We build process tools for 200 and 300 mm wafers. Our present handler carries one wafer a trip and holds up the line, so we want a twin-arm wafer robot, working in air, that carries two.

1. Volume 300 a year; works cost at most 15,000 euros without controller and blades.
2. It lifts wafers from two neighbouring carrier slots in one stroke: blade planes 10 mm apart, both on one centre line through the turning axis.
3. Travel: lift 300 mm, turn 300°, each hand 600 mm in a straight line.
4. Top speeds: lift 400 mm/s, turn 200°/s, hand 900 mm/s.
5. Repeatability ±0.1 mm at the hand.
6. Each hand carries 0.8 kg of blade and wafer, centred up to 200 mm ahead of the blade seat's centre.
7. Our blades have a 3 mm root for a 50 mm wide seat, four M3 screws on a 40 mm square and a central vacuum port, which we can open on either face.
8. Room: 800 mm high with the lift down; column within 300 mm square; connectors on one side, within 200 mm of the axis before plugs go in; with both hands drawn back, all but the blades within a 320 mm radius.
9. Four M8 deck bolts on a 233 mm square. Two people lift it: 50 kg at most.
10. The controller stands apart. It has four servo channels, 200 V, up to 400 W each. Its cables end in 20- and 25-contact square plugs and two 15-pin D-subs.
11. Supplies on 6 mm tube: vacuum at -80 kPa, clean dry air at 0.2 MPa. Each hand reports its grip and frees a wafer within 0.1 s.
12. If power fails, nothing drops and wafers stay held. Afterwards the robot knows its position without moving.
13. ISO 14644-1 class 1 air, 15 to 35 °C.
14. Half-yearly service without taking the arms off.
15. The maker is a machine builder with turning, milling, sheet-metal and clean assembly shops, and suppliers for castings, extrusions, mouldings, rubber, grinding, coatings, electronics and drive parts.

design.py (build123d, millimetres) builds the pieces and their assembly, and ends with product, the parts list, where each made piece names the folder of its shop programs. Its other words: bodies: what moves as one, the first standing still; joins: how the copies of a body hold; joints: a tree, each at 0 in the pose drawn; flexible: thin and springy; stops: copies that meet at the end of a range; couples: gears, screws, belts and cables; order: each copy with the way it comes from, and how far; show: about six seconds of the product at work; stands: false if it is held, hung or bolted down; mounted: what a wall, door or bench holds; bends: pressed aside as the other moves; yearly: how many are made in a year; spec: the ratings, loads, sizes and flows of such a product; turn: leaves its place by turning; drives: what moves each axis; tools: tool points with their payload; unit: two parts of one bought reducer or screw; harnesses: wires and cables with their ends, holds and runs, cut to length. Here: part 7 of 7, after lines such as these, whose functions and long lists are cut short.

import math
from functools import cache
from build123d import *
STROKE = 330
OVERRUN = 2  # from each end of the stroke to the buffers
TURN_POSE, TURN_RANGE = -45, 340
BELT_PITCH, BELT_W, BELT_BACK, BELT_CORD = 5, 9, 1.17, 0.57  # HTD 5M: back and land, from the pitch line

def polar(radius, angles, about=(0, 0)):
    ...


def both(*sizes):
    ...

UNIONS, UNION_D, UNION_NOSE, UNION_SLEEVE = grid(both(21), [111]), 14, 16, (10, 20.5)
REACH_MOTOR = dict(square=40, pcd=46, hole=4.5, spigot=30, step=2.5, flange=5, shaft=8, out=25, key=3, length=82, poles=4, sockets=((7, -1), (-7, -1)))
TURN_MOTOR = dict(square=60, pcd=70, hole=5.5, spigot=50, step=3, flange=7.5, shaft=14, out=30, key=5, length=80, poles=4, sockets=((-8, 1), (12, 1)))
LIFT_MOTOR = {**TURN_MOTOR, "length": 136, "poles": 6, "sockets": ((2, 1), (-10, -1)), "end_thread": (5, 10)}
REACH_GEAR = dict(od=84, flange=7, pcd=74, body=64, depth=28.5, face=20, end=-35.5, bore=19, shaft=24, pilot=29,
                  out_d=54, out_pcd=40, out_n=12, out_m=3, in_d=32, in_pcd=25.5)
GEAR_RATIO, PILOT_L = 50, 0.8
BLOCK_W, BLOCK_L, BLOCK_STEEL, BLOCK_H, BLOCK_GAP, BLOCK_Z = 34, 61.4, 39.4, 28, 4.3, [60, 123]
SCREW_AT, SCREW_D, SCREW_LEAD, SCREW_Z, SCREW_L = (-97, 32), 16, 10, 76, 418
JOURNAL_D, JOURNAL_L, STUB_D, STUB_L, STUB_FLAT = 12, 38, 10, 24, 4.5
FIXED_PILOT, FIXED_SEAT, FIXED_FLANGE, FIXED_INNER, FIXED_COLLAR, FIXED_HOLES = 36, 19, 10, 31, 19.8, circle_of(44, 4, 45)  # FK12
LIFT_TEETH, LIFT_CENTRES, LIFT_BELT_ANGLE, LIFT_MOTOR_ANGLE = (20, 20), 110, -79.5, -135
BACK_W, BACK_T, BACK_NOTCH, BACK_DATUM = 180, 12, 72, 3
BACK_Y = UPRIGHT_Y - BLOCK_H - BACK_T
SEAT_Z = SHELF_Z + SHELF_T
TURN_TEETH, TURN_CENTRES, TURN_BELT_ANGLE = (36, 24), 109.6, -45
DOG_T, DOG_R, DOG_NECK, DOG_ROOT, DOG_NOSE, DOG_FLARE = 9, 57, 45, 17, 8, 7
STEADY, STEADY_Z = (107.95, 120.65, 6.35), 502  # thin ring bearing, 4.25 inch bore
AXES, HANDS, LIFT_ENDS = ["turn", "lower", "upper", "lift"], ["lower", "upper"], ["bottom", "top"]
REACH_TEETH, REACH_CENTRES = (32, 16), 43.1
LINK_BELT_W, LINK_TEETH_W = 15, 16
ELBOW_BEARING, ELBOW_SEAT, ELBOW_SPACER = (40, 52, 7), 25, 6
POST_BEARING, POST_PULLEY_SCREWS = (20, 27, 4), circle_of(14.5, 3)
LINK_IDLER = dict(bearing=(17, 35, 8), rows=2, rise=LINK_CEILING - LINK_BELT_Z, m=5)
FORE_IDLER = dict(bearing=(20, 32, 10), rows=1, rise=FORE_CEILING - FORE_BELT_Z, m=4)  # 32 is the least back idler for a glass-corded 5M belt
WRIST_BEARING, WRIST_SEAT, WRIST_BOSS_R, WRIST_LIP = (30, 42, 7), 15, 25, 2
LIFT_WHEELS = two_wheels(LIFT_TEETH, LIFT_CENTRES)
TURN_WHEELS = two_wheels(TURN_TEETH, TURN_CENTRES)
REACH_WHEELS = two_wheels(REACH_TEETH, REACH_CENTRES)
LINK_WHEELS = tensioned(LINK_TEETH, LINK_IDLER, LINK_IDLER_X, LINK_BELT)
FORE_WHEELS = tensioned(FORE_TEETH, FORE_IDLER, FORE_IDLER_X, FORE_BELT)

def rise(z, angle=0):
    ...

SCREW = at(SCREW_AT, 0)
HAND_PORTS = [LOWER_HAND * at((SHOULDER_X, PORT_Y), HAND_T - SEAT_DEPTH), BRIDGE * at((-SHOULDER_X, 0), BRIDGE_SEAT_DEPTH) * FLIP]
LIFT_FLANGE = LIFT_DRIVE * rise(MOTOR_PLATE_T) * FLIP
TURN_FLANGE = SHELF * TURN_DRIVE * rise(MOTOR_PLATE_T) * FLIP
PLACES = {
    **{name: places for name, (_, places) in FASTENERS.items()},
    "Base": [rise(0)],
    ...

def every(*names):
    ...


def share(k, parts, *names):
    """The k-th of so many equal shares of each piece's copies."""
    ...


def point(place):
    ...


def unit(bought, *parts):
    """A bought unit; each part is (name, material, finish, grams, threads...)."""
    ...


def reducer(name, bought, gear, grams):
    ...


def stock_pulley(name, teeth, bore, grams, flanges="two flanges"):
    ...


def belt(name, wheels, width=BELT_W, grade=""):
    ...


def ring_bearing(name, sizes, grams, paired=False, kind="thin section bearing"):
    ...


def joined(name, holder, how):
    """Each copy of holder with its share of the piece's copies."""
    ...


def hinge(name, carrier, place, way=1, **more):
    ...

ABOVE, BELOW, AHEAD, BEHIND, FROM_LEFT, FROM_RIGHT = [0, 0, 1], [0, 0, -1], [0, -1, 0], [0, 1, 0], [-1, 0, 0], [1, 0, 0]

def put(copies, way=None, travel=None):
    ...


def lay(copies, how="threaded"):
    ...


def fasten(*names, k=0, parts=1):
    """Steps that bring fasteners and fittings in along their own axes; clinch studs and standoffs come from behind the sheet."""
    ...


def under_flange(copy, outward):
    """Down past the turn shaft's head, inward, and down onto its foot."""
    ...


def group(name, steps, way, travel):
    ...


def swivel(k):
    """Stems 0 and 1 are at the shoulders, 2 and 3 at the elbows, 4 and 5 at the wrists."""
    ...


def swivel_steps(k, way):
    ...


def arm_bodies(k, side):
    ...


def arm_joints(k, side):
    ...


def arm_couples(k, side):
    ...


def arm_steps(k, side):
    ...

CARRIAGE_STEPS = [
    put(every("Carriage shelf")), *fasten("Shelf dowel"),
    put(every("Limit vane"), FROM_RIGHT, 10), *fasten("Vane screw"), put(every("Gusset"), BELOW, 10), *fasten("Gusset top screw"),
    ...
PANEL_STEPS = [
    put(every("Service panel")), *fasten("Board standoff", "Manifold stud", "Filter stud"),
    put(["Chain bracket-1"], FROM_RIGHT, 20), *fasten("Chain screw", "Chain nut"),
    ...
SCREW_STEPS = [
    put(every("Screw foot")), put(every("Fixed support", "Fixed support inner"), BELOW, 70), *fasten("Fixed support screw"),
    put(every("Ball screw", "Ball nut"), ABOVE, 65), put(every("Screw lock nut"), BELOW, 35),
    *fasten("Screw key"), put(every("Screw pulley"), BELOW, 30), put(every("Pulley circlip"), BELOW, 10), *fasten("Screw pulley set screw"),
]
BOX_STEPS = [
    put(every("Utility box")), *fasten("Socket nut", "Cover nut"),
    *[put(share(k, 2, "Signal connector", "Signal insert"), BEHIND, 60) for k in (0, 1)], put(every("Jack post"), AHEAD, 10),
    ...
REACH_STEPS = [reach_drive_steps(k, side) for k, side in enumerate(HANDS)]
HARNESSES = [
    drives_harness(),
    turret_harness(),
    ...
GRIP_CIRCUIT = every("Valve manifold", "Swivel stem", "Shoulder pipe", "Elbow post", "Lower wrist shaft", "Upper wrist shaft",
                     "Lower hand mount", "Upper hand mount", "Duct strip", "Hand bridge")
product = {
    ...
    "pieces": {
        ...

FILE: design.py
        **reducer("Reach reducer", "strain wave reducer, hollow unit 17, 50 to 1, 16 N m, bore 19", REACH_GEAR, (680, 200, 120)),
        **stock_pulley("Screw pulley", LIFT_TEETH[0], STUB_D, 26),
        **stock_pulley("Lift motor pulley", LIFT_TEETH[1], LIFT_MOTOR["shaft"], 24, "no flanges"),  # the slack belt slides on from below
        **stock_pulley("Turn motor pulley", TURN_TEETH[1], TURN_MOTOR["shaft"], 35),
        **stock_pulley("Reach motor pulley", REACH_TEETH[1], REACH_MOTOR["shaft"], 17),
        **belt("Lift belt", LIFT_WHEELS),
        **belt("Turn belt", TURN_WHEELS),
        **belt("Reach belt", REACH_WHEELS),
        **belt("Link belt", LINK_WHEELS, LINK_BELT_W, "high-torque grade, "),
        **belt("Forearm belt", FORE_WHEELS, BELT_W, "high-torque grade, "),
        **ring_bearing("Drum bearing", STEADY, (36, 55)),
        **unit("spiral retaining ring (circlip) for a 108 shaft, groove 106 x 1.3", ("Drum retaining ring", "stainless spring steel 301", "stainless steel", 9)),
        **ring_bearing("Elbow bearing", ELBOW_BEARING, (13, 20), paired=True),
        **ring_bearing("Post bearing", POST_BEARING, (2.4, 3.5)),
        **ring_bearing("Link idler bearing", LINK_IDLER["bearing"], (11, 21), kind="ball bearing 16003,"),
        **ring_bearing("Idler bearing", FORE_IDLER["bearing"], (9, 15), kind="ball bearing 63804,"),
        **ring_bearing("Wrist bearing", WRIST_BEARING, (10, 15), paired=True),
    },

    "bodies": {
        "column": every("Base"),
        "lift screw": every("Ball screw", "Fixed support inner", "Screw lock nut", "Free support bearing", "Free end circlip", "Screw pulley",
                            "Screw key", "Pulley circlip", "Screw pulley set screw"),
        "lift rotor": every("Lift motor shaft", "Lift motor pulley", "Lift pulley set screw", "Pulley cap", "Pulley cap screw"),
        "carriage": every("Carriage shelf", "Carriage back", "Gusset", "Guide block", "Guide block screw", "Shelf screw", "Gusset back screw", "Gusset top screw",
                          "Ball nut", "Ball nut screw", "Lift tube", "Tube screw", "Drum bearing outer", "Turn reducer", "Turn reducer screw", "Turn stop",
                          "Turn motor", "Turn motor plate", "Turn motor screw", "Turn plate washer", "Turn plate screw", "Turn belt", "Chain carrier", "Carrier screw",
                          "Bracket screw", "Shelf dowel", "Tube dowel", "Guide grease nipple", "Lift grease nipple", "Limit vane", "Vane screw",
                          "Turn bumper", "Cable liner", "Liner arm", "Liner set screw", "Liner arm screw", "Carriage earth washer", "Carriage earth screw",
                          "Plug bracket", "Plug bracket screw", "Hose union", "Hose union nut") + ["Chain bracket-2"],
        "turn rotor": every("Turn motor shaft", "Turn motor pulley", "Turn pulley set screw"),
        "turn input": every("Turn reducer input", "Turn input pulley", "Turn input screw"),
        "turret": every("Turret plate", "Turn reducer output", "Turn shaft", "Turn dog", "Cable anchor", "Turret gasket", "Hose grommet",
                        "Turn output screw", "Turn dog screw", "Motor drum", "Drum bearing inner", "Drum retaining ring", "Turret earth washer", "Turret earth screw",
                        "Drum floor screw", "Turret plate screw", "Shoulder stem screw", "Reach motor", "Reach motor plate", "Reach motor screw", "Reach plate washer",
                        "Reach plate screw", "Reach belt", "Reducer stand", "Stand dowel", "Stand screw", "Reach reducer", "Reach reducer screw", "Turret cover",
                        "Shoulder ring", "Shoulder ring screw", "Shoulder flange", "Shoulder pulley", "Shoulder pulley screw",
                        "Side gasket", "Side lid", "Side lid screw") + swivel(0) + swivel(1),
        **{name: copies for k, side in enumerate(HANDS) for name, copies in arm_bodies(k, side).items()},
    },
    "joins": [
        *joined("Rating plate", "Front cover", "glue"),
        *joined("Base dowel", "Base", "press"),
        *joined("Top dowel", "Upright", "press"),
        *joined("Shelf dowel", "Carriage shelf", "press"),
        *joined("Tube dowel", "Carriage shelf", "press"),
        *joined("Turn bumper", "Carriage shelf", "press"),
        *joined("Free end circlip", "Ball screw", "snap"),
        *joined("Pulley circlip", "Ball screw", "snap"),
        *joined("Cable liner", "Liner arm", "press"),
        *joined("Duct strip", "Upper hand mount", "glue"),
        *[join for name in ("Board standoff", "Manifold stud", "Filter stud") for join in joined(name, "Service panel", "press")],
        *[join for name in ("Socket nut", "Cover nut") for join in joined(name, "Utility box", "press")],
        *joined("Drum retaining ring", "Motor drum", "snap"),
        *joined("Free support bearing", "Ball screw", "press"),
        *joined("Stand dowel", "Turret plate", "press"),
        *joined("Lower cap dowel", "Link", "press"),
        *joined("Forearm lid dowel", "Forearm", "press"),
        *joined("Idler plug", "Forearm lid", "snap"),
        *joined("Idler bearing inner", "Idler eccentric", "press"),
        *joined("Link idler bearing inner", "Link idler eccentric", "press"),
        *joined("Tie mount", "Base", "glue"),
        *joined("Post tie mount", "Right post", "glue"),
        *[join for name in ("Comb", "Filter") for join in joined(f"{name} tie mount", "Service panel", "glue")],
        *joined("Motor tie mount", "Lift motor", "glue"),
        *joined("Hose grommet", "Turret plate", "press"),
        *joined("Side gasket", "Turret cover", "glue"),
        *[join for arm in ("Link", "Forearm") for join in joined(f"{arm} tie mount", arm, "glue")],
        ["Drag chain-1", "Chain bracket-1", "snap"],
        ["Union elbow-1", "Union-2", "snap"],
        *joined("Switch clip", "Pressure switch", "clamp"),
        # as the units come
        *joined("Switch display", "Pressure switch", "glue"),
        *joined("Union sleeve", "Union", "press"),
        *[join for name in ("Signal", "Motor", "Encoder") for join in joined(f"{name} insert", f"{name} connector", "press")],
    ],
    "joints": [
        {"name": "lift", "type": "slide", "on": "column", "moves": "carriage", "at": [0, BACK_Y + BACK_T, sum(BLOCK_Z) / 2], "axis": [0, 0, 1],
         "range": [-OVERRUN, STROKE + OVERRUN]},  # from buffer to buffer; the controller keeps to the stroke
        hinge("lift screw", "column", SCREW * rise(SCREW_Z - FIXED_SEAT)),
        hinge("lift rotor", "column", LIFT_FLANGE),
        hinge("turn", "carriage", rise(SEAT_Z + 10), moves="turret", range=both(TURN_RANGE / 2)),
        hinge("turn input", "carriage", rise(SEAT_Z - 10)),
        hinge("turn rotor", "carriage", TURN_FLANGE),
        *[joint for k, side in enumerate(HANDS) for joint in arm_joints(k, side)],
    ],
    # Turn and reach end in the controller, which also keeps the hands' draw to 600 mm; dog and lugs stand a degree or two outside these ranges.
    "stops": [{"joint": "lift", "at": -OVERRUN, "between": ["Carriage back-1", "Lower buffer-1"]},
              {"joint": "lift", "at": STROKE + OVERRUN, "between": ["Carriage back-1", "Upper buffer-1"]}],
    "bends": [["Drag chain-1", "Chain bracket-2"]],
    "couples": [
        {"follows": "lift screw", "drive": "lift", "ratio": -360 / SCREW_LEAD, "between": every("Ball screw", "Ball nut"), "unit": True},
        {"follows": "lift rotor", "drive": "lift screw", "ratio": LIFT_TEETH[0] / LIFT_TEETH[1], "between": every("Lift motor pulley", "Screw pulley"), "belt": "Lift belt-1"},
        {"follows": "turn input", "drive": "turn", "ratio": -GEAR_RATIO, "between": every("Turn reducer input", "Turn reducer output"), "unit": True},
        {"follows": "turn rotor", "drive": "turn input", "ratio": TURN_TEETH[0] / TURN_TEETH[1],
         "between": every("Turn motor pulley", "Turn input pulley"), "belt": "Turn belt-1"},
        *[couple for k, side in enumerate(HANDS) for couple in arm_couples(k, side)],
    ],
    # Lift: 1.27 and 3.8 N m on a lead of 10 at 85%. Turn and reach: the reducers' ratings, to which the amplifiers hold the motors. Speeds at 3000 rpm.
    "drives": [
        {"joint": "lift", "by": every("Lift motor", "Lift motor shaft"), "rated": 680, "peak": 2000, "speed": 500, "brake": True},
        {"joint": "turn", "by": every("Turn motor", "Turn motor shaft"), "rated": 25, "peak": 56, "speed": 240, "brake": False},
        *[{"joint": f"{side} reach", "by": share(k, 2, "Reach motor", "Reach motor shaft"), "rated": 16, "peak": 34, "speed": 180, "brake": False}
          for k, side in enumerate(HANDS)],
    ],
    "tools": [{"on": copy, "at": point(port), "payload_kg": 1.0} for copy, port in zip(every("Lower hand mount", "Hand bridge"), HAND_PORTS)],
    "harnesses": HARNESSES,
    "order": [
        put(every("Base")), *fasten("Base dowel"), put(every("Upright"), ABOVE, 20), *fasten("Upright foot screw", "Top dowel"),
        put(every("Rail"), AHEAD, 30), *fasten("Rail screw"),
        put(every("Lower buffer", "Lift standoff"), ABOVE, 10), put(every("Fan frame", "Fan rotor"), AHEAD, 20), *fasten("Fan screw"),
        put(every("Cable guard", "Tie mount"), ABOVE, 10), *fasten("Guard screw", "Frame earth washer", "Frame earth screw"),
        *group("lift motor", [put(every("Lift motor", "Lift motor shaft")), put(every("Lift motor pulley"), BELOW, 30),
                              put(every("Pulley cap"), BELOW, 10), *fasten("Pulley cap screw", "Lift pulley set screw"),
                              put(every("Lift motor plate"), BELOW, 35), *fasten("Lift motor screw")], ABOVE, 100),
        *fasten("Lift plate washer", "Lift plate screw"), put(every("Motor tie mount"), ABOVE, 10), *group("carriage", CARRIAGE_STEPS, ABOVE, 490),
        {"group": "ball screw", "steps": SCREW_STEPS}, {"put": ["@ball screw"], "path": [[0, 0, 1.5], [-80, 0, 0]]},
        *fasten("Screw foot screw", "Ball nut screw", "Lift grease nipple"), lay(every("Lift belt")),
        put(every("Turn shaft"), ABOVE, 110),
        under_flange("Turn dog-1", polar(DOG_NECK, [TURN_POSE])[0]),
        *[under_flange(screw, point(place)[:2]) for name in ("Turn output screw", "Turn dog screw") for screw, place in zip(every(name), PLACES[name])],
        *fasten("Tube dowel"), put(every("Lift tube"), ABOVE, 400), *fasten("Tube screw"),
        put(every("Free support", "Free support bearing"), ABOVE, 20), put(every("Free end circlip"), ABOVE, 15),
        *group("right post", [put(every("Right post")), put(every("Limit sensor", "Post tie mount"), FROM_LEFT, 10), *fasten("Limit sensor screw")], FROM_RIGHT, 40),
        put(every("Left post"), ABOVE, 20), *fasten("Post foot screw"),
        *group("top plate", [put(every("Top plate")), put(every("Upper buffer", "Tube seal"), BELOW, 10), *fasten("Tube seal screw")], ABOVE, 40),
        *fasten("Upright top screw", "Post top screw", "Free support screw"), put(every("Eye plug"), ABOVE, 10),
        *group("service panel", PANEL_STEPS, AHEAD, 110), *fasten("Panel screw"), {"put": every("Drag chain"), "path": [[0, 0, 15], [0, -50, 0]]},
        put(every("Box spacer"), AHEAD, 30), *group("utility box", BOX_STEPS, AHEAD, 40), *fasten("Box foot screw"),
        *group("motor drum", [put(every("Motor drum")), put(every("Drum bearing inner", "Drum bearing outer"), BELOW, 140),
                              put(every("Drum retaining ring"), BELOW, 140)], ABOVE, 140),
        put(every("Cable anchor"), ABOVE, 150), *fasten("Turret earth washer", "Turret earth screw", "Drum floor screw"), put(every("Junction board"), FROM_LEFT, 35), *fasten("Board screw"),
        *group("turret plate", [put(every("Turret plate")), *fasten("Stand dowel"), *swivel_steps(0, ABOVE), *swivel_steps(1, ABOVE),
                                *fasten("Shoulder stem screw"), put(every("Hose grommet"), ABOVE, 15)], ABOVE, 20), *fasten("Turret plate screw"),
        *[step for motor, _ in REACH_STEPS for step in motor], *[step for _, gear in REACH_STEPS for step in gear],
        put(every("Turret gasket"), ABOVE, 80), put(every("Turret cover"), ABOVE, 80),
        put(every("Shoulder ring"), ABOVE, 30), *fasten("Shoulder ring screw"),
        *fasten("Side gasket", "Side lid", "Side lid screw"),
        put(every("Shoulder flange"), ABOVE, 20), put(every("Shoulder pulley"), ABOVE, 20), *fasten("Shoulder pulley screw"),
        *[step for k, side in enumerate(HANDS) for step in arm_steps(k, side)],
        put(every("Hand O-ring")[:2], ABOVE, 5),
        *group("lower hand", [put(every("Lower hand mount")), *fasten("Lower duct plug")], ABOVE, 30),
        *group("upper hand", [put(every("Upper hand mount")), put(every("Duct strip"), BELOW, 10)], ABOVE, 30),
        *fasten("Hand screw"), put(every("Wrist lid"), ABOVE, 20), *fasten("Wrist lid screw"), put(every("Hand O-ring")[2:], ABOVE, 5),
        *group("bridge", [put(every("Hand bridge")), *fasten("Bridge duct plug")], ABOVE, 10), *fasten("Bridge screw"),
        put(every("Bridge lid"), ABOVE, 5), *fasten("Bridge lid screw"),
        put(every("Rear cover"), BEHIND, 130), *fasten("Rear cover washer", "Rear cover screw"),
        put(every("Front cover"), AHEAD, 190), *fasten("Front cover washer", "Front cover screw"),
        put(["Seam strip-1"], FROM_LEFT, 10), put(["Seam strip-2"], FROM_RIGHT, 10), *fasten("Seam strip screw", "Strip flush screw"),
        put(every("Rating plate"), AHEAD, 10),
    ],
    "show": [
        {"move": {"turn": 45, "lift": 100, "lower reach": -38, "upper reach": -22}, "seconds": 0.6},
        {"move": {"lower reach": 60, "upper reach": 76}, "seconds": 0.6}, {"move": {"lift": 105}, "seconds": 0.15},
        {"move": {"lower reach": -38, "upper reach": -22}, "seconds": 0.6},
        {"move": {"turn": -135, "lift": 325}, "seconds": 0.9},
        {"move": {"lower reach": 60}, "seconds": 0.6}, {"move": {"lift": 320}, "seconds": 0.15}, {"move": {"lower reach": -38}, "seconds": 0.6},
        {"move": {"lift": 265}, "seconds": 0.25},
        {"move": {"upper reach": 76}, "seconds": 0.6}, {"move": {"lift": 260}, "seconds": 0.15}, {"move": {"upper reach": -22}, "seconds": 0.6},
        {"move": {"turn": 0, "lift": 0, "lower reach": 0, "upper reach": 0}, "seconds": 0.8},
    ],
    "stands": False,
    "mounted": ["Base-1"],
    # The robot works in air; only its grip circuit holds a vacuum.
    "spec": {"grams": 41000, "volts": 200, "watts": 800, "wafer": 300, "range_c": [15, 35],
             "vacuum": GRIP_CIRCUIT, "mbar": 200, "wetted": GRIP_CIRCUIT + every("Swivel O-ring", "Hand O-ring"), "meets": ["clean dry air"], "bar": 5,
             "flows": [{"of": "air", "bar": 0.8, "in": point(PLACES["Union"][0] * rise(UNION_NOSE)), "out": point(port * rise(-1.5)), "bore": 1.4} for port in HAND_PORTS],
             "mates": [["Base-1", "holes 233"], ["Lower hand mount-1", "holes 40"], ["Hand bridge-1", "holes 40"], ["Earth post-1", "M4"]]},
}
